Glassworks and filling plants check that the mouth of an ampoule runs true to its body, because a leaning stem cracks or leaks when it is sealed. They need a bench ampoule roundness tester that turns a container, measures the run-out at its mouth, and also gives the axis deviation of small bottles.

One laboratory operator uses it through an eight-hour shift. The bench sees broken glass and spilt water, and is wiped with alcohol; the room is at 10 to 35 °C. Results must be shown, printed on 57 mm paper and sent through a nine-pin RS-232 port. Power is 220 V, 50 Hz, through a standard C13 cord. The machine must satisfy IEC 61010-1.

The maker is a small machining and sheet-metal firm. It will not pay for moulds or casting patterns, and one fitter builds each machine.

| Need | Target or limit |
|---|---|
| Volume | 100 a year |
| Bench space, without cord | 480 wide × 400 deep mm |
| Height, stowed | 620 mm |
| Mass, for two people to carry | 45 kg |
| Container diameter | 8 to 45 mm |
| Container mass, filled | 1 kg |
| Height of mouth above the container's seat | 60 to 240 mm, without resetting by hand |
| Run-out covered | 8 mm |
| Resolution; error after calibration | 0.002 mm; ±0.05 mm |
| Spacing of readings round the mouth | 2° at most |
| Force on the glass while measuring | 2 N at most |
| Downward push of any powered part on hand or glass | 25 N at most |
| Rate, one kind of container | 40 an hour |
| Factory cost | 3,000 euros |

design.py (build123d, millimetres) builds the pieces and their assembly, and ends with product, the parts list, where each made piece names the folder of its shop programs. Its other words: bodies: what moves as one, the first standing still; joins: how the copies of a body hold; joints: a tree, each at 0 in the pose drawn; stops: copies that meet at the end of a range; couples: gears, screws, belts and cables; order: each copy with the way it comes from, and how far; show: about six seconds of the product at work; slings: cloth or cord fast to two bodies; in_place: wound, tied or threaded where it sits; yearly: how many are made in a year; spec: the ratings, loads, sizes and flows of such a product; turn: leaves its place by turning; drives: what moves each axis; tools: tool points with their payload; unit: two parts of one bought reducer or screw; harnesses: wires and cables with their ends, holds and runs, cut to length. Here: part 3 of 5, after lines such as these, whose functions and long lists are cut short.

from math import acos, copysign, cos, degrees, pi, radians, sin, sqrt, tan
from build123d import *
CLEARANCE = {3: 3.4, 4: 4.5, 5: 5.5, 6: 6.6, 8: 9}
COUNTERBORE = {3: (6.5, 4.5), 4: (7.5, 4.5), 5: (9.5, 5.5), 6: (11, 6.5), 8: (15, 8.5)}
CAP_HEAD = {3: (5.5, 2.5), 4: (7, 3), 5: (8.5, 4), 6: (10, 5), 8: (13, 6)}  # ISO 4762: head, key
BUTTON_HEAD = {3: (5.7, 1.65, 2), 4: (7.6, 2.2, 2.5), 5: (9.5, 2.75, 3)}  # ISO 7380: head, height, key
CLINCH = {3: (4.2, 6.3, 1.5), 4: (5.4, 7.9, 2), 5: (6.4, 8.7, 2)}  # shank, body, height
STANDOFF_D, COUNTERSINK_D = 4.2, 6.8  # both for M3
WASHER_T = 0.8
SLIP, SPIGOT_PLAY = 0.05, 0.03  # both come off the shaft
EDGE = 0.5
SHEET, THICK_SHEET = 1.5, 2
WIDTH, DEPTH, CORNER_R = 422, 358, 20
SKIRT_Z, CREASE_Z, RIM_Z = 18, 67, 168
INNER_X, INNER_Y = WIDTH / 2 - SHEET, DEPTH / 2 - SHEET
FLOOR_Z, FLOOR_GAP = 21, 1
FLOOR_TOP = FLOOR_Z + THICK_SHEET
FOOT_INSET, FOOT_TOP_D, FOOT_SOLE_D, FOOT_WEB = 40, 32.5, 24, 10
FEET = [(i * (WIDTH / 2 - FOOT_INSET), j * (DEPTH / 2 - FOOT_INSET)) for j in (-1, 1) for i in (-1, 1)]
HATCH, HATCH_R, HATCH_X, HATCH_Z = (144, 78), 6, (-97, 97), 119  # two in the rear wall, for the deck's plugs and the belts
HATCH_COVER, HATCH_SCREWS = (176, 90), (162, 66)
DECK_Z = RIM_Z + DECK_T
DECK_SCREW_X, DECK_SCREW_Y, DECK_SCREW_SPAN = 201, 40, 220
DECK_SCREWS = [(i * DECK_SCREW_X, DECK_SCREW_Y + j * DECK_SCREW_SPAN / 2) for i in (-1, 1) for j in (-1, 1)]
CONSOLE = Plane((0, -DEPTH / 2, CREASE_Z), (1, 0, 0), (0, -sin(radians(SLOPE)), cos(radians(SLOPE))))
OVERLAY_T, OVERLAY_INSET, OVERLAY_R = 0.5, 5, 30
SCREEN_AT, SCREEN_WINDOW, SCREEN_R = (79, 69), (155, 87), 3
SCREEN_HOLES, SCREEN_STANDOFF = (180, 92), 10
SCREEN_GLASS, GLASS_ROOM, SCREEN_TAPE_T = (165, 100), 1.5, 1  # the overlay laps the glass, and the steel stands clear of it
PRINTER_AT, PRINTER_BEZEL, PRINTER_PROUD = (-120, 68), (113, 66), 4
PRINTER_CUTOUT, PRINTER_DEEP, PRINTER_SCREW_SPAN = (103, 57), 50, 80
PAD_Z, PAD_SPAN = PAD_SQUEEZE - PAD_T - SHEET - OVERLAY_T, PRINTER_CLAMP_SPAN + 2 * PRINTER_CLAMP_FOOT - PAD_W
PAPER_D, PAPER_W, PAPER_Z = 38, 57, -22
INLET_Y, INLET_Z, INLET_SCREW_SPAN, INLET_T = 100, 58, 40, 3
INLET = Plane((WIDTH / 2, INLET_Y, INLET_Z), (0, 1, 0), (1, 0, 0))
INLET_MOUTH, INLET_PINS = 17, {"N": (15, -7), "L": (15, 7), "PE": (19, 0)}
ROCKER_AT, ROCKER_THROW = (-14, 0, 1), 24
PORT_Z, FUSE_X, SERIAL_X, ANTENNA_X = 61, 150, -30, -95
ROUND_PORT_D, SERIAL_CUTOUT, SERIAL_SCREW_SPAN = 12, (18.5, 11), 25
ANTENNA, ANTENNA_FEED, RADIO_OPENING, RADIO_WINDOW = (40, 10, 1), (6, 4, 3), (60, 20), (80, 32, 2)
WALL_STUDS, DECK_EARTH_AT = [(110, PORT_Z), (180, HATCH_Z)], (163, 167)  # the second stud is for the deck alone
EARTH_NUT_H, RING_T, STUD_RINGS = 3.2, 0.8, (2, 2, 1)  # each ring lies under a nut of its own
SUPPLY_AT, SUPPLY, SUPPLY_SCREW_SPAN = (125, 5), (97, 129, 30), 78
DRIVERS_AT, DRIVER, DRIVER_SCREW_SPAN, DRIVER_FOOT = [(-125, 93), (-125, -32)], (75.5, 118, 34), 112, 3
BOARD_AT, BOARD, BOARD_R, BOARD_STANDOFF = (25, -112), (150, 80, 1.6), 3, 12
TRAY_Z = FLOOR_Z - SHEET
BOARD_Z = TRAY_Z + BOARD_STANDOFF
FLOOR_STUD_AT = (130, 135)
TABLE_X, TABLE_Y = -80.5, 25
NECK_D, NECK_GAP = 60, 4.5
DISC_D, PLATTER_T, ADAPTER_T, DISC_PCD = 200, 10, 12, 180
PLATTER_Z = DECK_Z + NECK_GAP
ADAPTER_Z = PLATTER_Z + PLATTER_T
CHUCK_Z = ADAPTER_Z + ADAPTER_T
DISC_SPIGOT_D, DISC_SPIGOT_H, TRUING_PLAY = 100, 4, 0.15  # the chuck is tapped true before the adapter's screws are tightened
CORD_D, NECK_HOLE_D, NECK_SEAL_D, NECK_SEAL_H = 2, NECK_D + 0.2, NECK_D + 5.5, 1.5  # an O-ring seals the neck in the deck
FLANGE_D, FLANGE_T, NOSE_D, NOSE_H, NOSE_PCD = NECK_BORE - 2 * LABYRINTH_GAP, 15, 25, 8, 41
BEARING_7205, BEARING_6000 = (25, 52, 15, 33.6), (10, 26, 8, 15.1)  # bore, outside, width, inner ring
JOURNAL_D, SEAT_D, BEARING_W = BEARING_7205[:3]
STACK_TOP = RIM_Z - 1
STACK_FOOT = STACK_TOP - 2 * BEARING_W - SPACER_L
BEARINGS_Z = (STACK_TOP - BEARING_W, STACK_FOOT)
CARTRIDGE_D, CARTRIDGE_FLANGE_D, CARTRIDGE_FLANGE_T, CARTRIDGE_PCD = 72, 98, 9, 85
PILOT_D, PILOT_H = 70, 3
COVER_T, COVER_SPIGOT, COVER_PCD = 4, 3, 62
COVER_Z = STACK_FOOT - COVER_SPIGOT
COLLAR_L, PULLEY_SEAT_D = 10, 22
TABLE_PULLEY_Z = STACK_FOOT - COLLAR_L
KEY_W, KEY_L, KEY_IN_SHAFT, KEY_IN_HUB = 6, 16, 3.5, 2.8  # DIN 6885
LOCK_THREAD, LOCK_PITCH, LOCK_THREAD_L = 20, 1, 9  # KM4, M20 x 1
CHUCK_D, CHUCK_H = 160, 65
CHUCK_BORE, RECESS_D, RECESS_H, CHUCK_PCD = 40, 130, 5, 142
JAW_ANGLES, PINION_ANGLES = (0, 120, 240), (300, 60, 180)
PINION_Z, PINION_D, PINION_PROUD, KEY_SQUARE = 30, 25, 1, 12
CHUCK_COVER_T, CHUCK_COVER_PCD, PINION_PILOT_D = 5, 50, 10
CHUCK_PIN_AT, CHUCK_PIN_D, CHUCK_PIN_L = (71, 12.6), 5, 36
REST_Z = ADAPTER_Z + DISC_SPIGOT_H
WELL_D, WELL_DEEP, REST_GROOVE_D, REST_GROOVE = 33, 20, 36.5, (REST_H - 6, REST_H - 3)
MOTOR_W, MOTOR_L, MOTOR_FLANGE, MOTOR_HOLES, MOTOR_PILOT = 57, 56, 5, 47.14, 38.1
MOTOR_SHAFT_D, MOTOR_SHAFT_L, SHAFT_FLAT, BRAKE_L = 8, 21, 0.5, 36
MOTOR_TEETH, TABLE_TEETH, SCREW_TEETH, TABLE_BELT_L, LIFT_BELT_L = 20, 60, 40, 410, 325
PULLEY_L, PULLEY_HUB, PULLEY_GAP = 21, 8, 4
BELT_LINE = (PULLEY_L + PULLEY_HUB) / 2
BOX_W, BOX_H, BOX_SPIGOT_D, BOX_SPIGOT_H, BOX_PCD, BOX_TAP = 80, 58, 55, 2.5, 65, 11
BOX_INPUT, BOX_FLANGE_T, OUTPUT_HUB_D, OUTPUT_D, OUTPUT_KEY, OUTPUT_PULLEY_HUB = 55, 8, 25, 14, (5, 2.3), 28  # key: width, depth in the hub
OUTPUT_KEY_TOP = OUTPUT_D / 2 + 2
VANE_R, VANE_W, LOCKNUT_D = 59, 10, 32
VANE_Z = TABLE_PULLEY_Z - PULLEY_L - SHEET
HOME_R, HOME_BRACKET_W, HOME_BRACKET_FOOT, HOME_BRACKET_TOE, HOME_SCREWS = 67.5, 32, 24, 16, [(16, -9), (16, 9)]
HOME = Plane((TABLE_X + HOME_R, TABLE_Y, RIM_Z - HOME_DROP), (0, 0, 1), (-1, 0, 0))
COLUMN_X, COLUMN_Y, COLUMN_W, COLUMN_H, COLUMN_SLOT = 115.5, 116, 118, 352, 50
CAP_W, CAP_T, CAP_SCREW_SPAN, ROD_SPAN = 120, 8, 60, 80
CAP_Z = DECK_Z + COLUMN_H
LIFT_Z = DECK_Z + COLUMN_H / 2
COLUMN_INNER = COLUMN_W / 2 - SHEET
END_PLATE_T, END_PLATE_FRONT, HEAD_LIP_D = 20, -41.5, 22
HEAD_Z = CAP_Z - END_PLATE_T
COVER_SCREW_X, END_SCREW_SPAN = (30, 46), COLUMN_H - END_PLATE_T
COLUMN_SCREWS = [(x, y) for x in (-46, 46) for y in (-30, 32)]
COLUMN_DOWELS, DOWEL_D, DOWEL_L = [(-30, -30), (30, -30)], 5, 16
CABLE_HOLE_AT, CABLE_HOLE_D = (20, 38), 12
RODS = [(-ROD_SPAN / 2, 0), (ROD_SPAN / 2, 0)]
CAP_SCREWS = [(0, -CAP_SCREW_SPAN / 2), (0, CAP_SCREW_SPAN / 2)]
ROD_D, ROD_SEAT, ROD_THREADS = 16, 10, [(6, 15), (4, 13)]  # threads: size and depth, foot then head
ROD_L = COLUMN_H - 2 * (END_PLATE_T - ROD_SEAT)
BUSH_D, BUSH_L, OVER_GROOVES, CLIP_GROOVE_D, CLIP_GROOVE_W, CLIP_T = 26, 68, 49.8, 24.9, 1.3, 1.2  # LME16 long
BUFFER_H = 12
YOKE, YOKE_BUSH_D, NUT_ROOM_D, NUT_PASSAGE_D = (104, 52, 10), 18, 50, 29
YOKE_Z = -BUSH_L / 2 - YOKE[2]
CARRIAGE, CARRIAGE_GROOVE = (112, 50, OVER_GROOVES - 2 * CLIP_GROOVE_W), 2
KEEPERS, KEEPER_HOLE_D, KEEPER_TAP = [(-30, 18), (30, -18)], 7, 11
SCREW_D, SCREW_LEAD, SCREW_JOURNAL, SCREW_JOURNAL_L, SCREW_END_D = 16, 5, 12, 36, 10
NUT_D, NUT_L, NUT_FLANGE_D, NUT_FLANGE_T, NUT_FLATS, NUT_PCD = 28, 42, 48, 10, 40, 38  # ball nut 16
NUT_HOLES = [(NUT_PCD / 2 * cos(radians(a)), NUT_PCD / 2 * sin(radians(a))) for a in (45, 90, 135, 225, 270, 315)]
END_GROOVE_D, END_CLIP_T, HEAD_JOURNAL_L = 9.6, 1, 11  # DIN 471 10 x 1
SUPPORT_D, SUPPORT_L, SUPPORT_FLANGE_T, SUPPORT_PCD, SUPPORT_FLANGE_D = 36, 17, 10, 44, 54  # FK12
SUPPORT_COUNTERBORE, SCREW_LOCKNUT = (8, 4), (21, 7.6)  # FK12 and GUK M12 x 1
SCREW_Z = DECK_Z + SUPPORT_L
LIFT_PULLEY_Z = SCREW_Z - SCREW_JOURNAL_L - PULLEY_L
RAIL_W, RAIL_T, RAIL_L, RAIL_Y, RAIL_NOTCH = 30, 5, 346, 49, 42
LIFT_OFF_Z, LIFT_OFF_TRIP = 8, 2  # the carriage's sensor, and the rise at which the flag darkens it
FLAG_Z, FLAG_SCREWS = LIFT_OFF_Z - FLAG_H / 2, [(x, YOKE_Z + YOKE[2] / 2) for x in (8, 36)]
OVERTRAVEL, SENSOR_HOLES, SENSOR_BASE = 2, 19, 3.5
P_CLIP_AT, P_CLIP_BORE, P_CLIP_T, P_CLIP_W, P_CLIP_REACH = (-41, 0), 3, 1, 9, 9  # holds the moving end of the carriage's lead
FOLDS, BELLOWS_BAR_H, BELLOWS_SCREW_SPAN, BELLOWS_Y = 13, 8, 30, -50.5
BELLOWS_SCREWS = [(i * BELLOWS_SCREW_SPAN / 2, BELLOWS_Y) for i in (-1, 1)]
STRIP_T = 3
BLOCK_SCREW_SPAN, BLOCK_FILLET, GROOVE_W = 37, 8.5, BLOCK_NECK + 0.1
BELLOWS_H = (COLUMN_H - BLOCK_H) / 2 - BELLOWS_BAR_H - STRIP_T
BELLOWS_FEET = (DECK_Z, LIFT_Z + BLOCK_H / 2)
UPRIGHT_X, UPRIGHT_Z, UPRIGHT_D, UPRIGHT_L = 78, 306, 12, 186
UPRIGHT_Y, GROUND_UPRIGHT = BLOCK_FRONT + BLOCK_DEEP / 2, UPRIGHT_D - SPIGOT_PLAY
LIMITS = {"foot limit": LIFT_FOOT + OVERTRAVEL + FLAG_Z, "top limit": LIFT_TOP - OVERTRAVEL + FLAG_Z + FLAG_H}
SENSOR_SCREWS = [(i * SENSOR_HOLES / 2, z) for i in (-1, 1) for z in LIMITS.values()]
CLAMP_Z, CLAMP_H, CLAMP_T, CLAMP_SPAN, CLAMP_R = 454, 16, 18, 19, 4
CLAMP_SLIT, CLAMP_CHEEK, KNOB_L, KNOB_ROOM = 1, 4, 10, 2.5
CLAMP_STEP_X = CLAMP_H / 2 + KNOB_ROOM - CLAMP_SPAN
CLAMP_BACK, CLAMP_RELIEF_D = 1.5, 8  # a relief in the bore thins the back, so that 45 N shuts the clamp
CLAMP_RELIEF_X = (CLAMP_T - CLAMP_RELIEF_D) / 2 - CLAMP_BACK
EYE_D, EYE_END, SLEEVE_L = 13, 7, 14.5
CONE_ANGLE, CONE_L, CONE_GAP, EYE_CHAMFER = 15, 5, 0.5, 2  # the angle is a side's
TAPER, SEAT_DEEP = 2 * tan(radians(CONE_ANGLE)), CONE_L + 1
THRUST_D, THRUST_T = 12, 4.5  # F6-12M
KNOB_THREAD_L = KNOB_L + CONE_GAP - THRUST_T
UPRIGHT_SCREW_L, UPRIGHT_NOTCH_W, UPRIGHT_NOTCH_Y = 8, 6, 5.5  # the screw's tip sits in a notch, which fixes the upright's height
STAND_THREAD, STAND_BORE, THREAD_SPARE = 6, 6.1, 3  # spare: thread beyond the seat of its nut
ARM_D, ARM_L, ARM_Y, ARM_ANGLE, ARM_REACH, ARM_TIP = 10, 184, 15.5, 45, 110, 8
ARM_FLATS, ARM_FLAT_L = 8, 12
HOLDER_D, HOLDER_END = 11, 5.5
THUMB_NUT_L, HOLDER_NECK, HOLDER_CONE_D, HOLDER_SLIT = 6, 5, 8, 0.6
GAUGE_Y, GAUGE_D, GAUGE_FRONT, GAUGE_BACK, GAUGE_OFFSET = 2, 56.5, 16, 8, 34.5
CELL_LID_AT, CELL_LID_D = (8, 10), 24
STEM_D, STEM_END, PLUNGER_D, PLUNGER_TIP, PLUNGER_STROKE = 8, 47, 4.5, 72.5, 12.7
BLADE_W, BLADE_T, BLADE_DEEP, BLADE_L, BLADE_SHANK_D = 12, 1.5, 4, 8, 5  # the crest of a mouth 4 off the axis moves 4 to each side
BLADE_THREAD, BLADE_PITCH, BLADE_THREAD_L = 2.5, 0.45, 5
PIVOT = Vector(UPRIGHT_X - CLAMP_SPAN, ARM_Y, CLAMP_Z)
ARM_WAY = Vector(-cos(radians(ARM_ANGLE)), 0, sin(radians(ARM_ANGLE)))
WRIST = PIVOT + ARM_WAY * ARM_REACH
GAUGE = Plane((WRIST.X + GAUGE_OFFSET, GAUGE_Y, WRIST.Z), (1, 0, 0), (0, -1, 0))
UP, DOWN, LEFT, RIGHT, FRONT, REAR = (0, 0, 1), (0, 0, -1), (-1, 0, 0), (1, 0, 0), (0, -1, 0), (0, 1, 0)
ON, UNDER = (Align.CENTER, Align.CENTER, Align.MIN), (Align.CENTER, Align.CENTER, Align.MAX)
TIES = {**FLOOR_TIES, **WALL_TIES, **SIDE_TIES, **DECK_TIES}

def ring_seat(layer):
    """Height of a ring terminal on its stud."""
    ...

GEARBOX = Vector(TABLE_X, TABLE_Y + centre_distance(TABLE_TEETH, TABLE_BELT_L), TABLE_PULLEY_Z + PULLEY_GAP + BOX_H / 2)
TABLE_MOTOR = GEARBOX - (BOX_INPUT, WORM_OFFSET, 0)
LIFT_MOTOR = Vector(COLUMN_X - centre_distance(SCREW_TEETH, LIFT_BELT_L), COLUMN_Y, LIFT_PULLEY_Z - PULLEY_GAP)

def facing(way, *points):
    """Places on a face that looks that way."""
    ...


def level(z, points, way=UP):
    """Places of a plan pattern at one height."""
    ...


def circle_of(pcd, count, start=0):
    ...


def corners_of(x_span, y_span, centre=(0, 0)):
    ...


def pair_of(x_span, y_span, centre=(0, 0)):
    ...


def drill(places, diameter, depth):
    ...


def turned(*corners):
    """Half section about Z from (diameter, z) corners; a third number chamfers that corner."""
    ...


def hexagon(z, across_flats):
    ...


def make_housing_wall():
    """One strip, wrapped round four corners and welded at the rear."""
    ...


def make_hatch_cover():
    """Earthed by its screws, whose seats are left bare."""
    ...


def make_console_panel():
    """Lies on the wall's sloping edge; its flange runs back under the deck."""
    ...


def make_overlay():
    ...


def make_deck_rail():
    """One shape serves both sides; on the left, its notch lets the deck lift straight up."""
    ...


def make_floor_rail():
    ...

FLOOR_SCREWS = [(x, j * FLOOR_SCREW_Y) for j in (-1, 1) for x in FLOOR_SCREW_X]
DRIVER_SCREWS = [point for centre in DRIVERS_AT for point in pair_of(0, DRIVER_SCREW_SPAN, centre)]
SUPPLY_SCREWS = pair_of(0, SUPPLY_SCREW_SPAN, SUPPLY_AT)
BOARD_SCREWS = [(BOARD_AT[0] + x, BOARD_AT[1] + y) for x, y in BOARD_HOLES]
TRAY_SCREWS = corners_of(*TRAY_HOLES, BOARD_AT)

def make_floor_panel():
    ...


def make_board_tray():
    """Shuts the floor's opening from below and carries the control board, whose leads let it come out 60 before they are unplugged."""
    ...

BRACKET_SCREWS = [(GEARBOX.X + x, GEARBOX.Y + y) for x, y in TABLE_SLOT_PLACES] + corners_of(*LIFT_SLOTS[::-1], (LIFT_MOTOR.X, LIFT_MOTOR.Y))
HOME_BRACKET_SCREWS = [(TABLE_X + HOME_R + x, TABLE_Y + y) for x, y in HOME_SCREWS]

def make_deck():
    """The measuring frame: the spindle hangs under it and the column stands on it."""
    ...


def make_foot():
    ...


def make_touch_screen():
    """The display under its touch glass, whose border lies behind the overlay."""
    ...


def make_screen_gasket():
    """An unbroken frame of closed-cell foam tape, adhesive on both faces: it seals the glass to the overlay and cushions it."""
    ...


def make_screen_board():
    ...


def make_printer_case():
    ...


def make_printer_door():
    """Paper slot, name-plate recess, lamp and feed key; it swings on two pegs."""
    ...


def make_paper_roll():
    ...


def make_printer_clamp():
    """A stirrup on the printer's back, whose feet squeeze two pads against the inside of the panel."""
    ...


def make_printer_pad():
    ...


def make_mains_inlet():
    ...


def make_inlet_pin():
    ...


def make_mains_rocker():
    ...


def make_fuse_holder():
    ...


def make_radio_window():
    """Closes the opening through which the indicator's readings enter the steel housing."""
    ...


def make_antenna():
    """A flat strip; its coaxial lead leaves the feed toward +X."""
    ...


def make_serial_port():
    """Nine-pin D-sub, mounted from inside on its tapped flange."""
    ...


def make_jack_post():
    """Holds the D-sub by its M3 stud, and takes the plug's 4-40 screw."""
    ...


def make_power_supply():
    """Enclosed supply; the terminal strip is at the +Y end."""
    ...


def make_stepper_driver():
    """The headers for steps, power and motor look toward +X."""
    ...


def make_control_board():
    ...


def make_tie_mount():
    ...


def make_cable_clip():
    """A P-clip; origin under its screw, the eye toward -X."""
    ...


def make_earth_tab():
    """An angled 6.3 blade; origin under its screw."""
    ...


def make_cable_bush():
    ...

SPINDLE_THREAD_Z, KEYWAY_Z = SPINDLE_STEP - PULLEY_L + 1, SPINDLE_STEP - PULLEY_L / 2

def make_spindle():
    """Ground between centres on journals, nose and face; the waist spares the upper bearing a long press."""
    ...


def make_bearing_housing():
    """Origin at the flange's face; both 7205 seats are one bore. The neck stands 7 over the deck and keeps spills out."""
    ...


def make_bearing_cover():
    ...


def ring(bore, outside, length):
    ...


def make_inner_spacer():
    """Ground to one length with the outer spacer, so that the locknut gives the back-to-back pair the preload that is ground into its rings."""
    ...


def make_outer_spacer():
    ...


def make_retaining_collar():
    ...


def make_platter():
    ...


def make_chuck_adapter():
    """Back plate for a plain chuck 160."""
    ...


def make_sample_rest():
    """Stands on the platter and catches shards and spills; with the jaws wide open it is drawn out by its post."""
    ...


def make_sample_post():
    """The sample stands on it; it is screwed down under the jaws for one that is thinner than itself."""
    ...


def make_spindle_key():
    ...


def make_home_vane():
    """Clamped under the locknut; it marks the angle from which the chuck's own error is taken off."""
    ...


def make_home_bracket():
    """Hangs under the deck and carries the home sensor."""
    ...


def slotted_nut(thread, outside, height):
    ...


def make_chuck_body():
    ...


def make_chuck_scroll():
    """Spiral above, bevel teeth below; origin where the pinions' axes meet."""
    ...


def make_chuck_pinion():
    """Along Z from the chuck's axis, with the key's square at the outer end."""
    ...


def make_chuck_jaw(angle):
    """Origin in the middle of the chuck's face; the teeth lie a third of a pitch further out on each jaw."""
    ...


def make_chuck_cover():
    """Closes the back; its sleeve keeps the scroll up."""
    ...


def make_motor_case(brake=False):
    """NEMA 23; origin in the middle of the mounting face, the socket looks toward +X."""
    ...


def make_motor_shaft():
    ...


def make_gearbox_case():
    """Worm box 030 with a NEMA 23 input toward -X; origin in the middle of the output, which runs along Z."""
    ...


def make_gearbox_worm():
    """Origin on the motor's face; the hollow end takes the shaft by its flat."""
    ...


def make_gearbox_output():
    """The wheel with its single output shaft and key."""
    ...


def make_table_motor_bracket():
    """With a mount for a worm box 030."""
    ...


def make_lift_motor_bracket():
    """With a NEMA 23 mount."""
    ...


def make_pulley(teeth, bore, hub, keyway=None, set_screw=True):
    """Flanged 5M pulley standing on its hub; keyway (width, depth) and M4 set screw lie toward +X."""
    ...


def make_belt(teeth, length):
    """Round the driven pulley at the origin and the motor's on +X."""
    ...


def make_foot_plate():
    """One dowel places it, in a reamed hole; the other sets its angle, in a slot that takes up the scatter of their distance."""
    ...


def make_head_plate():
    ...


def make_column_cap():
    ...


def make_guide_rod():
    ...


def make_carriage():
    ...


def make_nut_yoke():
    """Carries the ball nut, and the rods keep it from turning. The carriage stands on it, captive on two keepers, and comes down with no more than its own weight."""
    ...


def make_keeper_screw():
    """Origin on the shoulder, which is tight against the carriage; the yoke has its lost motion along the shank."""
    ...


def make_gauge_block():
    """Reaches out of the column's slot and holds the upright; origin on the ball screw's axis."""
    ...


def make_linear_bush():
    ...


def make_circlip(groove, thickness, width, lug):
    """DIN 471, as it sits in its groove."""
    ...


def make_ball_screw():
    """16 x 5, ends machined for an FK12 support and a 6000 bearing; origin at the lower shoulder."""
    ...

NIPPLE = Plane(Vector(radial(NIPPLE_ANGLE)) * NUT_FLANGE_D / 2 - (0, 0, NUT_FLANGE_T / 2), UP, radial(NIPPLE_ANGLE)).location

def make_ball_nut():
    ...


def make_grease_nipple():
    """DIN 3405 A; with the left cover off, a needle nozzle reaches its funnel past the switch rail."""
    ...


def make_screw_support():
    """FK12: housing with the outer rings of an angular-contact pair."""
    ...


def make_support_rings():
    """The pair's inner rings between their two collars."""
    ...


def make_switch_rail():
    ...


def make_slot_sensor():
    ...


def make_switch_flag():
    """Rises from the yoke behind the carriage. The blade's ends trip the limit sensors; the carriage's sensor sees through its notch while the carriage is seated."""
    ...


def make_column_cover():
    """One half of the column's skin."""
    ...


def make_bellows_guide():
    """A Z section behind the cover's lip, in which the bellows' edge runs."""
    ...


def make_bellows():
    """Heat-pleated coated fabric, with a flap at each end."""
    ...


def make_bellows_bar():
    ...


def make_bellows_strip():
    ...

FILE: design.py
# ---------------------------------------------------------------- Gauge stand


def make_upright():
    with BuildPart() as upright:
        revolve(turned((0, 0), (GROUND_UPRIGHT, 0, EDGE), (GROUND_UPRIGHT, UPRIGHT_L, EDGE), (0, UPRIGHT_L)))
        with Locations((0, UPRIGHT_NOTCH_Y + UPRIGHT_D / 2, LIFT_Z - UPRIGHT_Z)):
            Box(UPRIGHT_D, UPRIGHT_D, UPRIGHT_NOTCH_W, mode=Mode.SUBTRACT)
    return upright.part


def clamp_outline():
    with BuildSketch(Plane.XZ) as outline, Locations((-CLAMP_SPAN, 0)):
        Circle(CLAMP_H / 2)
        Rectangle(CLAMP_SPAN + CLAMP_T / 2, CLAMP_H, align=(Align.MIN, Align.CENTER))
    return outline.sketch


def make_swivel_clamp():
    """Origin on the upright's axis; the draw bolt crosses the slit and closes it."""
    with BuildPart() as clamp:
        extrude(clamp_outline(), CLAMP_T / 2, both=True)
        fillet(clamp.edges().filter_by(Axis.Z).group_by(Axis.X)[-1], CLAMP_R)
        drill([(0, 0, CLAMP_H / 2)], UPRIGHT_D, CLAMP_H)
        drill(facing(REAR, (-CLAMP_SPAN, CLAMP_T / 2, 0)), STAND_BORE, CLAMP_T)
        # Relief, cone seat for the sleeve, slit, and the step in which the knob sits
        drill([(CLAMP_RELIEF_X, 0, CLAMP_H / 2)], CLAMP_RELIEF_D, CLAMP_H)
        with Locations(*facing(FRONT, (-CLAMP_SPAN, -CLAMP_T / 2, 0))):
            Cone((EYE_D - TAPER * SEAT_DEEP) / 2, EYE_D / 2, SEAT_DEEP, align=UNDER, mode=Mode.SUBTRACT)
        Box(2 * CLAMP_SPAN, CLAMP_SLIT, CLAMP_H, align=(Align.MAX, Align.CENTER, Align.CENTER), mode=Mode.SUBTRACT)
        with Locations((CLAMP_STEP_X, CLAMP_CHEEK)):
            Box(CLAMP_SPAN, CLAMP_T, CLAMP_H, align=(Align.MAX, Align.MIN, Align.CENTER), mode=Mode.SUBTRACT)
    return clamp.part


SLEEVE_FACE = UPRIGHT_Y - CLAMP_T / 2 - CONE_GAP - ARM_Y
SLEEVE_NOSE = SLEEVE_FACE + CONE_GAP + CONE_L
KNOB_SEAT = UPRIGHT_Y + CLAMP_CHEEK + THRUST_T - ARM_Y
BOLT_END = KNOB_SEAT + KNOB_THREAD_L


def make_draw_bolt():
    """Its eye pulls the arm against the sleeve; origin on the arm's axis."""
    eye = EYE_D - SLIP
    with BuildPart() as bolt:
        revolve(turned((0, -EYE_END), (eye, -EYE_END, 0.3), (eye, EYE_END, EYE_CHAMFER), (STAND_THREAD, EYE_END), (STAND_THREAD, BOLT_END, 0.7), (0, BOLT_END)))
        drill(facing(RIGHT, (EYE_D / 2, 0, 0)), ARM_D, EYE_D)
    return bolt.part


def make_clamp_sleeve():
    """Its cone wedges in the clamp. 0.2 N m on the greased knob draws 380 N, and the cone then holds 0.8 to 1.3 N m; the level arm asks 0.3."""
    front, floor = SLEEVE_FACE - SLEEVE_L, EYE_END + CONE_GAP
    with BuildPart() as sleeve:
        revolve(turned((EYE_D, front), (CLAMP_H, front, 1), (CLAMP_H, SLEEVE_FACE), (EYE_D + TAPER * CONE_GAP, SLEEVE_FACE),
                       (EYE_D - TAPER * CONE_L, SLEEVE_NOSE), (CLEARANCE[STAND_THREAD], SLEEVE_NOSE), (CLEARANCE[STAND_THREAD], floor), (EYE_D, floor, EYE_CHAMFER)))
        drill(facing(RIGHT, (CLAMP_H / 2, 0, 0)), ARM_D, CLAMP_H)
    return sleeve.part


def make_clamp_knob():
    """Origin on the outer face. It bears on a thrust ball bearing, so the arm's tilting does not unscrew it."""
    recess = THRUST_D + 0.3
    with BuildPart() as knob:
        revolve(turned((STAND_THREAD, 0), (CLAMP_H, 0, EDGE), (CLAMP_H, KNOB_L, EDGE), (recess, KNOB_L, 0.3), (recess, KNOB_THREAD_L), (STAND_THREAD, KNOB_THREAD_L)))
    return knob.part


def make_thumb_nut():
    with BuildPart() as nut:
        revolve(turned((STAND_THREAD, 0), (HOLDER_D, 0, EDGE), (HOLDER_D, THUMB_NUT_L, EDGE), (STAND_THREAD, THUMB_NUT_L)))
    return nut.part


def make_arm():
    """Along Z; origin in the cross hole for the gauge holder."""
    with BuildPart() as arm:
        revolve(turned((0, ARM_TIP - ARM_L), (ARM_D - SLIP, ARM_TIP - ARM_L, EDGE), (ARM_D - SLIP, ARM_TIP, EDGE), (0, ARM_TIP)))
        with Locations(*pair_of(0, ARM_FLATS + ARM_D)):
            Box(ARM_D, ARM_D, ARM_FLAT_L, mode=Mode.SUBTRACT)
        drill(facing(REAR, (0, ARM_D / 2, 0)), STAND_BORE, ARM_D)
    return arm.part


HOLDER_L = ARM_Y - GAUGE_Y + ARM_FLATS / 2 + THUMB_NUT_L
HOLDER_SHOULDER = ARM_Y - GAUGE_Y - ARM_FLATS / 2


def holder_cone(diameter):
    """The corner at which the holder's cone has that diameter."""
    return diameter, HOLDER_NECK + (HOLDER_CONE_D - diameter) / TAPER


def make_gauge_holder():
    """A split clamp for the gauge's 8 mm stem: the thumb nut draws its cone into the collar, which shuts it all round the stem."""
    with BuildPart() as holder:
        revolve(turned((0, -HOLDER_END), (HOLDER_D, -HOLDER_END, 0.3), (HOLDER_D, HOLDER_NECK), holder_cone(HOLDER_CONE_D), holder_cone(STAND_THREAD),
                       (STAND_THREAD, HOLDER_L, 0.7), (0, HOLDER_L)))
        drill(facing(RIGHT, (HOLDER_D / 2, 0, 0)), STEM_D, HOLDER_D)
        Box(HOLDER_D, HOLDER_SLIT, HOLDER_L, align=ON, mode=Mode.SUBTRACT)
    return holder.part


def make_holder_collar():
    """Origin on the stem's axis; it lies between the holder's cone and the arm."""
    mouth = HOLDER_NECK + CONE_GAP
    with BuildPart() as collar:
        revolve(turned((HOLDER_CONE_D - TAPER * CONE_GAP, mouth), (HOLDER_D, mouth, 0.3), (HOLDER_D, HOLDER_SHOULDER, 0.3),
                       (STAND_BORE, HOLDER_SHOULDER), holder_cone(STAND_BORE)))
    return collar.part


def gauge_window():
    with BuildSketch() as window:
        with Locations((1, 0)):
            RectangleRounded(20.5, 42.5, 0.5)
    return window.sketch

def gauge_keys():
    with BuildSketch() as keys:
        Circle(25)
        with Locations((-16, 0)):
            Rectangle(GAUGE_D, GAUGE_D, align=(Align.MAX, Align.CENTER), mode=Mode.INTERSECT)
        with Locations(*pair_of(0, 11)):
            Rectangle(GAUGE_D, 2, mode=Mode.SUBTRACT)
        fillet(keys.vertices().filter_by(lambda v: abs(v.Y) > 1), 1)
    return keys.sketch


def make_gauge_case():
    """Origin on the plunger's axis, which runs along X; the display looks toward +Z."""
    with BuildPart() as case:
        revolve(turned((0, -GAUGE_BACK), (GAUGE_D, -GAUGE_BACK, EDGE), (GAUGE_D, GAUGE_FRONT, EDGE), (0, GAUGE_FRONT)))
        add([make_gauge_display(), make_gauge_keypad()], mode=Mode.SUBTRACT)
        drill(facing(RIGHT, (GAUGE_D, 0, 0)), STEM_D, 2 * GAUGE_D)
        with BuildSketch(Plane.XY.offset(-GAUGE_BACK)), Locations(CELL_LID_AT):
            Circle(CELL_LID_D / 2 + EDGE)
            Circle(CELL_LID_D / 2, mode=Mode.SUBTRACT)
            Rectangle(CELL_LID_D / 2, 1.6)
        extrude(amount=1, mode=Mode.SUBTRACT)
    return case.part


def make_gauge_display():
    with BuildPart() as display:
        with BuildSketch(Plane.XY.offset(GAUGE_FRONT)):
            add(gauge_window())
        extrude(amount=-2)
    return display.part


def make_gauge_keypad():
    """Three keys on one mat."""
    with BuildPart() as keypad:
        with BuildSketch(Plane.XY.offset(GAUGE_FRONT - 2)):
            add(gauge_keys())
        extrude(amount=2.5)
        with Locations((-18.5, 0, GAUGE_FRONT - 2)):
            Box(4, 24, 1, align=UNDER)
    return keypad.part


def make_gauge_stem():
    """The 8 mm stem, the plunger's guide and its dust cap."""
    with BuildPart() as stem:
        revolve(turned((PLUNGER_D + SLIP, -STEM_END), (STEM_D - 0.01, -STEM_END, 0.3), (STEM_D - 0.01, STEM_END, EDGE), (0, STEM_END),
                       (0, STEM_END - 1), (PLUNGER_D + SLIP, STEM_END - 1)))
        with BuildSketch(Plane.YZ), Locations((0, PLUNGER_STROKE / 2)):
            Rectangle(2.1, PLUNGER_STROKE + 2)  # the guide pin's slot ends the stroke
        extrude(amount=STEM_D, mode=Mode.SUBTRACT)
    return stem.part


def make_gauge_plunger():
    with BuildPart() as plunger:
        revolve(turned((0, BLADE_L - PLUNGER_TIP), (PLUNGER_D, BLADE_L - PLUNGER_TIP), (PLUNGER_D, 18), (0, 18)))
        drill(facing(DOWN, (0, 0, BLADE_L - PLUNGER_TIP)), BLADE_THREAD, BLADE_THREAD_L + 1)
        with Locations(*facing(RIGHT, (0, 0, 0))):
            Cylinder(1, 3.7, align=ON)  # guide pin
    return plunger.part


def make_contact_blade():
    """Screws into the plunger, whose guide pin keeps it level; origin on the face that touches the glass."""
    stud_end = BLADE_L + BLADE_THREAD_L
    with BuildPart() as blade:
        revolve(turned((0, 0), (BLADE_W, 0, EDGE), (BLADE_W, BLADE_DEEP), (BLADE_SHANK_D, BLADE_DEEP), (BLADE_SHANK_D, BLADE_L),
                       (BLADE_THREAD, BLADE_L), (BLADE_THREAD, stud_end, 0.25), (0, stud_end)))
        with Locations(*pair_of(0, BLADE_T + BLADE_W)):
            Box(BLADE_W, BLADE_W, BLADE_DEEP, align=ON, mode=Mode.SUBTRACT)
    return blade.part


# ---------------------------------------------------------------- Standard parts


def make_cap_screw(size, length):
    head, key = CAP_HEAD[size]
    with BuildPart() as screw:
        revolve(turned((0, -length), (size, -length, size / 10), (size, 0), (head, 0), (head, size, size / 10), (0, size)))
        extrude(hexagon(size, key), -0.55 * size, mode=Mode.SUBTRACT)
    return screw.part


def make_button_screw(size, length):
    head, height, key = BUTTON_HEAD[size]
    with BuildPart() as screw:
        with BuildSketch(Plane.XZ):
            with BuildLine():
                side = Polyline((0.62 * key, height), (0, height), (0, -length), (size / 2, -length), (size / 2, 0), (head / 2, 0), (head / 2, 0.3))
                RadiusArc(side @ 0, side @ 1, head / 2)
            make_face()
        revolve()
        extrude(hexagon(height, key), -0.6 * height, mode=Mode.SUBTRACT)
    return screw.part


def make_countersunk_screw(length):
    """ISO 10642, M3."""
    with BuildPart() as screw:
        revolve(turned((0, -length), (3, -length, 0.3), (3, -1.86), (6.72, 0), (0, 0)))
        extrude(hexagon(0, 2), -1.3, mode=Mode.SUBTRACT)
    return screw.part


def make_set_screw(size, length):
    with BuildPart() as screw:
        revolve(turned((0, -length), (size, -length, size / 10), (size, 0), (0, 0)))
        extrude(hexagon(0, size / 2), -0.4 * length, mode=Mode.SUBTRACT)
    return screw.part


def make_hex_screw(size, length, across_flats, height):
    with BuildPart() as screw:
        revolve(turned((0, -length), (size, -length, size / 10), (size, 0), (0, 0)))
        extrude(hexagon(0, across_flats), height)
    return screw.part


def make_hex_nut(size, across_flats, height):
    with BuildPart() as nut:
        extrude(hexagon(0, across_flats), height)
        drill([(0, 0, height)], size, height)
    return nut.part


def make_serrated_washer():
    """DIN 6798 A, M4."""
    with BuildPart() as washer:
        add(ring(4.3, 8, WASHER_T))
        with PolarLocations(4, 11):
            Box(2, 0.3, WASHER_T, align=ON, mode=Mode.SUBTRACT)
    return washer.part


def make_clinch_nut(size):
    shank, body, height = CLINCH[size]
    with BuildPart() as nut:
        revolve(turned((size, -0.9), (shank, -0.9), (shank, 0), (body, 0), (body, height), (size, height)))
    return nut.part


def make_pin(diameter, length):
    with BuildPart() as pin:
        revolve(turned((0, 0), (diameter, 0), (diameter, length, 0.4), (0, length)))
    return pin.part


def make_o_ring(bore):
    with BuildPart() as seal:
        Torus((bore + CORD_D) / 2, CORD_D / 2)
    return seal.part


def make_inner_ring(bore, outside, width, land):
    return ring(bore, land, width)


def make_outer_ring(bore, outside, width, land):
    """With the balls and both seals."""
    rim = outside - (land - bore)
    with BuildPart() as outer:
        revolve(turned((land + 0.1, 0.3), (rim, 0.3), (rim, 0), (outside, 0), (outside, width), (rim, width), (rim, width - 0.3), (land + 0.1, width - 0.3)))
    return outer.part


# ---------------------------------------------------------------- Assembly

if __name__ == "__main__":
    table, column = Location((TABLE_X, TABLE_Y, 0)), Location((COLUMN_X, COLUMN_Y, 0))
    chuck, lift = table * Location((0, 0, CHUCK_Z)), column * Location((0, 0, LIFT_Z))
    console, inlet, gauge = CONSOLE.location, INLET.location, GAUGE.location
    screen, printer = console * Location(SCREEN_AT), console * Location((*PRINTER_AT, OVERLAY_T))
    over = Location((0, 0, 0), (180, 0, 0))
    gearbox, table_motor, lift_motor = Location(GEARBOX), facing(RIGHT, TABLE_MOTOR)[0], Location(LIFT_MOTOR)
    gearbox_pulley, lift_shaft = Location((GEARBOX.X, GEARBOX.Y, TABLE_PULLEY_Z)) * over, lift_motor * Rotation(0, 0, 180)
    screw_pulley = column * Location((0, 0, LIFT_PULLEY_Z))
    yoke = lift * Location((0, 0, YOKE_Z))
    switch_rail = lift * facing(FRONT, (0, RAIL_Y, 0))[0]
    lift_off, cable_clip = [lift * place for place in facing(REAR, *[(x, CARRIAGE[1] / 2, z) for x, z in ((0, LIFT_OFF_Z), P_CLIP_AT)])]
    home = HOME.location
    swivel = Plane(PIVOT, ARM_WAY, REAR).location
    holder = facing(REAR, (WRIST.X, GAUGE_Y, WRIST.Z))[0]
    plunger = facing(RIGHT, GAUGE.origin)[0]
    fuse, serial = level(PORT_Z, [(x, DEPTH / 2) for x in (FUSE_X, SERIAL_X)], REAR)
    wall_studs = facing(FRONT, *[(x, DEPTH / 2, z) for x, z in WALL_STUDS])
    hatches = level(HATCH_Z, [(x, DEPTH / 2) for x in HATCH_X], REAR)
    radio = facing(FRONT, (ANTENNA_X, INNER_Y, PORT_Z))[0]
    earth_points = [Location((*FLOOR_STUD_AT, FLOOR_TOP)), *[stud * Location((0, 0, SHEET)) for stud in wall_studs]]
    motor_holes = corners_of(MOTOR_HOLES, MOTOR_HOLES)
    sunk = {size: depth for size, (_, depth) in COUNTERBORE.items()}

    def each(places, piece, frame=Location()):
        return [frame * place * piece for place in places]

    assembly = Compound(children=[
        Location() * make_housing_wall(),  # Housing wall-1
        console * make_console_panel(),  # Console panel-1
        *each([Plane((side * INNER_X, DECK_SCREW_Y, RIM_Z), (0, -side, 0), DOWN).location for side in (-1, 1)], make_deck_rail()),  # Deck rail
        *each([Location((0, -INNER_Y, FLOOR_TOP)), Location((0, INNER_Y, FLOOR_TOP), (0, 0, 180))], make_floor_rail()),  # Floor rail
        console * make_overlay(),  # Overlay-1
        Location((0, 0, FLOOR_Z)) * make_floor_panel(),  # Floor panel-1
        *each(level(FLOOR_Z, FLOOR_SCREWS, DOWN), make_button_screw(4, 8)),  # Floor screw
        *each(level(0, FEET), make_foot()),  # Foot
        *each(level(FLOOR_TOP, FEET), make_clinch_nut(5)),  # Foot nut
        *each(level(FLOOR_Z - FOOT_WEB, FEET, DOWN), make_cap_screw(5, 16)),  # Foot screw
        Location((0, 0, RIM_Z)) * make_deck(),  # Deck-1
        *each(level(DECK_Z - sunk[5], DECK_SCREWS), make_cap_screw(5, 12)),  # Deck screw
        *each(hatches, make_hatch_cover()),  # Hatch cover
        *each([hatch * hole for hatch in hatches for hole in level(-SHEET, corners_of(*HATCH_SCREWS), DOWN)], make_clinch_nut(4)),  # Hatch nut
        *each([hatch * hole for hatch in hatches for hole in level(SHEET, corners_of(*HATCH_SCREWS))], make_button_screw(4, 8)),  # Hatch screw

        screen * make_touch_screen(),  # Touch screen-1
        screen * Location((0, 0, -SCREEN_TAPE_T)) * make_screen_gasket(),  # Screen gasket-1
        screen * Location((0, 0, -SCREEN_STANDOFF)) * make_screen_board(),  # Screen board-1
        *each(level(0, corners_of(*SCREEN_HOLES), DOWN), ring(3, STANDOFF_D, SCREEN_STANDOFF), screen),  # Screen standoff
        *each(level(-SCREEN_STANDOFF - BOARD[2], corners_of(*SCREEN_HOLES), DOWN), make_button_screw(3, 6), screen),  # Screen screw
        printer * make_printer_case(),  # Printer case-1
        printer * make_printer_door(),  # Printer door-1
        printer * Location((-PAPER_W / 2, 0, PAPER_Z), (0, 90, 0)) * make_paper_roll(),  # Paper roll-1
        printer * Location((0, 0, -PRINTER_DEEP)) * make_printer_clamp(),  # Printer clamp-1
        *each(level(PAD_Z, pair_of(PAD_SPAN, 0)), make_printer_pad(), printer),  # Printer pad
        *each(level(-PRINTER_DEEP - SHEET, pair_of(PRINTER_SCREW_SPAN, 0), DOWN), make_button_screw(3, 8), printer),  # Printer screw
        inlet * make_mains_inlet(),  # Mains inlet-1
        *each(level(INLET_T - INLET_MOUTH, INLET_PINS.values()), make_inlet_pin(), inlet),  # Inlet pin
        inlet * Location(ROCKER_AT) * make_mains_rocker(),  # Mains rocker-1
        *each(level(-SHEET, pair_of(0, INLET_SCREW_SPAN), DOWN), make_clinch_nut(3), inlet),  # Inlet nut
        *each(level(INLET_T - 0.04, pair_of(0, INLET_SCREW_SPAN)), make_countersunk_screw(8), inlet),  # Inlet screw
        fuse * make_fuse_holder(),  # Fuse holder-1
        fuse * Location((0, 0, -SHEET)) * over * make_hex_nut(ROUND_PORT_D, 15, 3),  # Panel nut-1
        radio * make_radio_window(),  # Radio window-1
        radio * Location((0, 0, RADIO_WINDOW[2])) * make_antenna(),  # Antenna-1
        serial * Location((0, 0, -SHEET)) * make_serial_port(),  # Serial port-1
        *each(level(0, pair_of(SERIAL_SCREW_SPAN, 0)), make_jack_post(), serial),  # Serial screw
        Location((*SUPPLY_AT, FLOOR_TOP)) * make_power_supply(),  # Power supply-1
        *each(level(FLOOR_Z, SUPPLY_SCREWS, DOWN), make_button_screw(3, 5)),  # Supply screw
        *each(level(FLOOR_TOP, DRIVERS_AT), make_stepper_driver()),  # Stepper driver
        *each(level(FLOOR_Z, DRIVER_SCREWS, DOWN), make_clinch_nut(4)),  # Driver nut
        *each(level(FLOOR_TOP + DRIVER_FOOT, DRIVER_SCREWS), make_button_screw(4, 8)),  # Driver screw
        Location((*BOARD_AT, TRAY_Z)) * make_board_tray(),  # Board tray-1
        *each(level(FLOOR_TOP, TRAY_SCREWS), make_clinch_nut(3)),  # Tray nut
        *each(level(TRAY_Z, TRAY_SCREWS, DOWN), make_button_screw(3, 6)),  # Tray screw
        Location((*BOARD_AT, BOARD_Z)) * make_control_board(),  # Control board-1
        *each(level(TRAY_Z, BOARD_SCREWS), ring(3, STANDOFF_D, BOARD_STANDOFF)),  # Board standoff
        *each(level(BOARD_Z + BOARD[2], BOARD_SCREWS), make_button_screw(3, 6)),  # Board screw
        *each([Location((*FLOOR_STUD_AT, FLOOR_Z)), *wall_studs], make_pin(4, 15)),  # Earth stud
        *each([*earth_points, *level(RIM_Z, [DECK_EARTH_AT], DOWN)], make_serrated_washer()),  # Earth washer
        *each([point * Location((0, 0, ring_seat(layer) + RING_T)) for point, rings in zip(earth_points, STUD_RINGS) for layer in range(rings)],
              make_hex_nut(4, 7, EARTH_NUT_H)),  # Earth nut
        facing(DOWN, (*DECK_EARTH_AT, RIM_Z - WASHER_T))[0] * make_earth_tab(),  # Earth tab-1
        *each(level(RIM_Z - WASHER_T - RING_T, [DECK_EARTH_AT], DOWN), make_button_screw(4, 8)),  # Earth screw
        *each([Plane(at, along, way).location for at, way, along in TIES.values()], make_tie_mount()),  # Tie mount

        table * Location((0, 0, RIM_Z)) * make_bearing_housing(),  # Bearing housing-1
        table * Location((0, 0, RIM_Z + PILOT_H + NECK_SEAL_H / 2)) * make_o_ring(NECK_D),  # Neck seal-1
        *each(level(RIM_Z - CARTRIDGE_FLANGE_T, circle_of(CARTRIDGE_PCD, 6), DOWN), make_cap_screw(5, 16), table),  # Housing screw
        *each([Location((0, 0, z)) for z in BEARINGS_Z], make_outer_ring(*BEARING_7205), table),  # Spindle bearing outer
        *each([Location((0, 0, z)) for z in BEARINGS_Z], make_inner_ring(*BEARING_7205), table),  # Spindle bearing inner
        table * Location((0, 0, STACK_FOOT + BEARING_W)) * make_outer_spacer(),  # Outer spacer-1
        table * Location((0, 0, STACK_FOOT + BEARING_W)) * make_inner_spacer(),  # Inner spacer-1
        table * Location((0, 0, COVER_Z)) * make_bearing_cover(),  # Bearing cover-1
        *each(level(COVER_Z - COVER_T, circle_of(COVER_PCD, 4, 45), DOWN), make_cap_screw(4, 12), table),  # Bearing cover screw
        table * Location((0, 0, STACK_TOP)) * make_spindle(),  # Spindle-1
        table * Location((0, 0, TABLE_PULLEY_Z)) * make_retaining_collar(),  # Retaining collar-1
        table * Location((PULLEY_SEAT_D / 2 - KEY_IN_SHAFT, 0, STACK_TOP + KEYWAY_Z)) * make_spindle_key(),  # Spindle key-1
        table * Location((0, 0, TABLE_PULLEY_Z)) * over * make_pulley(TABLE_TEETH, PULLEY_SEAT_D, 40, (KEY_W, KEY_IN_HUB), set_screw=False),  # Spindle pulley-1
        table * Location((0, 0, VANE_Z)) * make_home_vane(),  # Home vane-1
        table * Location((0, 0, VANE_Z)) * over * slotted_nut(LOCK_THREAD, LOCKNUT_D, 6),  # Spindle locknut-1
        table * Location((HOME_R, 0, RIM_Z)) * make_home_bracket(),  # Home bracket-1
        *each(level(-THICK_SHEET, pair_of(SENSOR_HOLES, 0), DOWN), make_clinch_nut(3), home),  # Home nut
        home * make_slot_sensor(),  # Home sensor-1
        *each(level(SENSOR_BASE, pair_of(SENSOR_HOLES, 0)), make_button_screw(3, 8), home),  # Home screw
        table * Location((0, 0, PLATTER_Z)) * make_platter(),  # Platter-1
        *each(level(ADAPTER_Z + DISC_SPIGOT_H - sunk[6], circle_of(NOSE_PCD, 4, 45)), make_cap_screw(6, 12), table),  # Platter screw
        table * Location((0, 0, ADAPTER_Z)) * make_chuck_adapter(),  # Chuck adapter-1
        *each(level(-sunk[5], circle_of(DISC_PCD, 6)), make_cap_screw(5, 16), chuck),  # Adapter screw
        *each(level(ADAPTER_Z + sunk[8], circle_of(CHUCK_PCD, 3), DOWN), make_cap_screw(8, 16), table),  # Chuck screw

        chuck * make_chuck_body(),  # Chuck body-1
        chuck * Location((0, 0, PINION_Z)) * make_chuck_scroll(),  # Chuck scroll-1
        *each([Location((0, 0, PINION_Z), (0, 0, angle)) * Plane.YZ.location for angle in PINION_ANGLES], make_chuck_pinion(), chuck),  # Chuck pinion
        *each([Location((0, 0, 1), (0, 0, angle)) * Location(CHUCK_PIN_AT) for angle in PINION_ANGLES], make_pin(CHUCK_PIN_D, CHUCK_PIN_L), chuck),  # Chuck pin
        chuck * Location((0, 0, CHUCK_H), (0, 0, JAW_ANGLES[0])) * make_chuck_jaw(JAW_ANGLES[0]),  # Chuck jaw A-1
        chuck * Location((0, 0, CHUCK_H), (0, 0, JAW_ANGLES[1])) * make_chuck_jaw(JAW_ANGLES[1]),  # Chuck jaw B-1
        chuck * Location((0, 0, CHUCK_H), (0, 0, JAW_ANGLES[2])) * make_chuck_jaw(JAW_ANGLES[2]),  # Chuck jaw C-1
        chuck * Location((0, 0, RECESS_H)) * make_chuck_cover(),  # Chuck cover-1
        *each(level(RECESS_H, circle_of(CHUCK_COVER_PCD, 3), DOWN), make_cap_screw(5, 12), chuck),  # Chuck cover screw
        table * Location((0, 0, REST_Z)) * make_sample_rest(),  # Sample rest-1
        table * Location((0, 0, REST_Z + sum(REST_GROOVE) / 2)) * make_o_ring(REST_GROOVE_D),  # Rest seal-1
        chuck * Location((0, 0, CHUCK_H)) * make_sample_post(),  # Sample post-1

        Location((GEARBOX.X, GEARBOX.Y, RIM_Z)) * make_table_motor_bracket(),  # Table motor bracket-1
        Location((LIFT_MOTOR.X, LIFT_MOTOR.Y, RIM_Z), (0, 0, 90)) * make_lift_motor_bracket(),  # Lift motor bracket-1
        *each(level(RIM_Z - THICK_SHEET, BRACKET_SCREWS + HOME_BRACKET_SCREWS, DOWN), ring(4.3, 9, WASHER_T)),  # Bracket washer
        *each(level(RIM_Z - THICK_SHEET - WASHER_T, BRACKET_SCREWS + HOME_BRACKET_SCREWS, DOWN), make_cap_screw(4, 10)),  # Bracket screw
        gearbox * make_gearbox_case(),  # Gearbox case-1
        table_motor * make_gearbox_worm(),  # Gearbox worm-1
        gearbox * make_gearbox_output(),  # Gearbox output-1
        *each(level(BOX_H / 2 + THICK_SHEET, circle_of(BOX_PCD, 4)), make_cap_screw(6, 12), gearbox),  # Gearbox screw
        table_motor * make_motor_case(),  # Table motor case-1
        table_motor * make_motor_shaft(),  # Table motor shaft-1
        *each(level(-MOTOR_FLANGE, motor_holes, DOWN), make_cap_screw(4, 12), table_motor),  # Table motor screw
        gearbox_pulley * make_pulley(MOTOR_TEETH, OUTPUT_D, OUTPUT_PULLEY_HUB, OUTPUT_KEY),  # Gearbox pulley-1
        gearbox_pulley * Location((OUTPUT_KEY_TOP + 6, 0, PULLEY_HUB / 2), (0, 90, 0)) * make_set_screw(4, 6),  # Pulley set screw-1
        lift_motor * make_motor_case(brake=True),  # Lift motor case-1
        lift_shaft * make_motor_shaft(),  # Lift motor shaft-1
        *each(level(THICK_SHEET, motor_holes), make_clinch_nut(4), lift_motor),  # Motor nut
        *each(level(-MOTOR_FLANGE, motor_holes, DOWN), make_cap_screw(4, 10), lift_motor),  # Motor screw
        lift_shaft * Location((0, 0, PULLEY_GAP)) * make_pulley(MOTOR_TEETH, MOTOR_SHAFT_D, 20),  # Motor pulley-1
        lift_shaft * Location((MOTOR_SHAFT_D / 2 - SHAFT_FLAT + 6, 0, PULLEY_GAP + PULLEY_HUB / 2), (0, 90, 0)) * make_set_screw(4, 6),  # Pulley set screw-2
        screw_pulley * make_pulley(SCREW_TEETH, SCREW_END_D, 24),  # Screw pulley-1
        screw_pulley * Location((SCREW_END_D / 2 - SHAFT_FLAT + 6, 0, PULLEY_HUB / 2), (0, 90, 0)) * make_set_screw(4, 6),  # Pulley set screw-3
        table * Location((0, 0, TABLE_PULLEY_Z - BELT_LINE), (0, 0, 90)) * make_belt(TABLE_TEETH, TABLE_BELT_L),  # Table belt-1
        screw_pulley * Location((0, 0, BELT_LINE), (0, 0, 180)) * make_belt(SCREW_TEETH, LIFT_BELT_L),  # Lift belt-1

        column * Location((0, 0, DECK_Z)) * make_foot_plate(),  # Foot plate-1
        *each(level(DECK_Z + END_PLATE_T, [CABLE_HOLE_AT]) + level(RIM_Z, [CABLE_HOLE_AT], DOWN), make_cable_bush(), column),  # Cable bush
        *each(level(DECK_Z - DOWEL_L / 2, COLUMN_DOWELS), make_pin(DOWEL_D, DOWEL_L), column),  # Column dowel
        *each(level(DECK_Z + END_PLATE_T - sunk[6], COLUMN_SCREWS), make_cap_screw(6, 25), column),  # Column screw
        *each(level(-ROD_L / 2, RODS), make_guide_rod(), lift),  # Guide rod
        *each(level(DECK_Z + sunk[6], RODS, DOWN), make_cap_screw(6, 16), column),  # Rod foot screw
        *each(level(DECK_Z + END_PLATE_T, RODS) + level(HEAD_Z - BUFFER_H, RODS), ring(ROD_D - 0.2, BUSH_D, BUFFER_H), column),  # Buffer
        column * Location((0, 0, HEAD_Z)) * make_head_plate(),  # Head plate-1
        column * Location((0, 0, CAP_Z)) * make_column_cap(),  # Column cap-1
        *each(level(CAP_Z + CAP_T - sunk[4], RODS), make_cap_screw(4, 25), column),  # Rod head screw
        *each(level(CAP_Z + CAP_T - sunk[4], CAP_SCREWS), make_cap_screw(4, 12), column),  # Cap screw
        column * Location((0, 0, DECK_Z)) * make_screw_support(),  # Screw support-1
        column * Location((0, 0, DECK_Z)) * make_support_rings(),  # Support rings-1
        *each(level(DECK_Z - SUPPORT_FLANGE_T + SUPPORT_COUNTERBORE[1], circle_of(SUPPORT_PCD, 4, 45), DOWN), make_cap_screw(4, 12), column),  # Support screw
        column * Location((0, 0, DECK_Z - SUPPORT_FLANGE_T - 0.5)) * over * slotted_nut(SCREW_JOURNAL, *SCREW_LOCKNUT),  # Screw locknut-1
        column * Location((0, 0, SCREW_Z)) * make_ball_screw(),  # Ball screw-1

        column * Location((0, 0, HEAD_Z)) * make_outer_ring(*BEARING_6000),  # Head bearing outer-1
        column * Location((0, 0, HEAD_Z)) * make_inner_ring(*BEARING_6000),  # Head bearing inner-1
        column * Location((0, 0, HEAD_Z + BEARING_6000[2])) * make_circlip(END_GROOVE_D, END_CLIP_T, 1.8, 3.3),  # Head circlip-1
        lift * make_carriage(),  # Carriage-1
        yoke * make_nut_yoke(),  # Nut yoke-1
        *each(level(0, RODS), ring(ROD_D + 0.1, YOKE_BUSH_D + 0.04, YOKE[2]), yoke),  # Yoke bush
        yoke * make_ball_nut(),  # Ball nut-1
        yoke * NIPPLE * make_grease_nipple(),  # Grease nipple-1
        *each(level(-NUT_FLANGE_T, NUT_HOLES, DOWN), make_button_screw(5, 20), yoke),  # Nut screw
        *each(level(0, RODS), make_linear_bush(), lift),  # Linear bush
        *each(level(CARRIAGE[2] / 2, RODS) + level(-CARRIAGE[2] / 2 - CLIP_T, RODS), make_circlip(CLIP_GROOVE_D, CLIP_T, 2.8, 5), lift),  # Circlip
        lift * make_gauge_block(),  # Gauge block-1
        *each(level(0, pair_of(BLOCK_SCREW_SPAN, 0, (0, CARRIAGE[1] / 2)), REAR), make_cap_screw(5, 60), lift),  # Block screw
        *each(level(-CARRIAGE[2] / 2, KEEPERS, DOWN), make_keeper_screw(), lift),  # Keeper screw
        lift_off * make_slot_sensor(),  # Lift-off sensor-1
        *each(level(SENSOR_BASE, pair_of(SENSOR_HOLES, 0)), make_button_screw(3, 10), lift_off),  # Lift-off screw
        cable_clip * make_cable_clip(),  # Cable clip-1
        cable_clip * Location((0, 0, 2 * P_CLIP_T)) * make_button_screw(3, 8),  # Clip screw-1
        lift * Location((0, YOKE[1] / 2, 0)) * make_switch_flag(),  # Switch flag-1
        *each(facing(REAR, *[(x, YOKE[1] / 2 + SHEET, z) for x, z in FLAG_SCREWS]), make_button_screw(3, 8), lift),  # Flag screw
        switch_rail * make_switch_rail(),  # Switch rail-1
        *each(level(-RAIL_T, pair_of(0, END_SCREW_SPAN), DOWN), make_button_screw(4, 12), switch_rail),  # Rail screw
        *each(level(0, [(0, z) for z in LIMITS.values()]), make_slot_sensor(), switch_rail),  # Limit sensor
        *each(level(SENSOR_BASE, SENSOR_SCREWS), make_button_screw(3, 8), switch_rail),  # Sensor screw
        *each([Location(), Rotation(0, 180, 0)], make_column_cover(), lift),  # Column cover
        *each([Location(), Rotation(0, 180, 0)], make_bellows_guide(), lift * Location((0, -COLUMN_INNER, 0))),  # Bellows guide
        *each(facing(REAR, *[(x, COLUMN_W / 2, z) for span in COVER_SCREW_X for x, z in corners_of(2 * span, END_SCREW_SPAN)]), make_button_screw(4, 8), lift),  # Cover screw
        *each([Location((0, BELLOWS_Y, z)) for z in BELLOWS_FEET], make_bellows_strip(), column),  # Bellows strip
        *each([Location((0, BELLOWS_Y, z + STRIP_T)) for z in BELLOWS_FEET], make_bellows(), column),  # Bellows
        *each([Location((0, BELLOWS_Y, z + STRIP_T + BELLOWS_H)) for z in BELLOWS_FEET], make_bellows_bar(), column),  # Bellows bar
        *each([place for z in BELLOWS_FEET for place in level(z + STRIP_T - 0.04, BELLOWS_SCREWS)], make_countersunk_screw(8), column),  # Strip screw
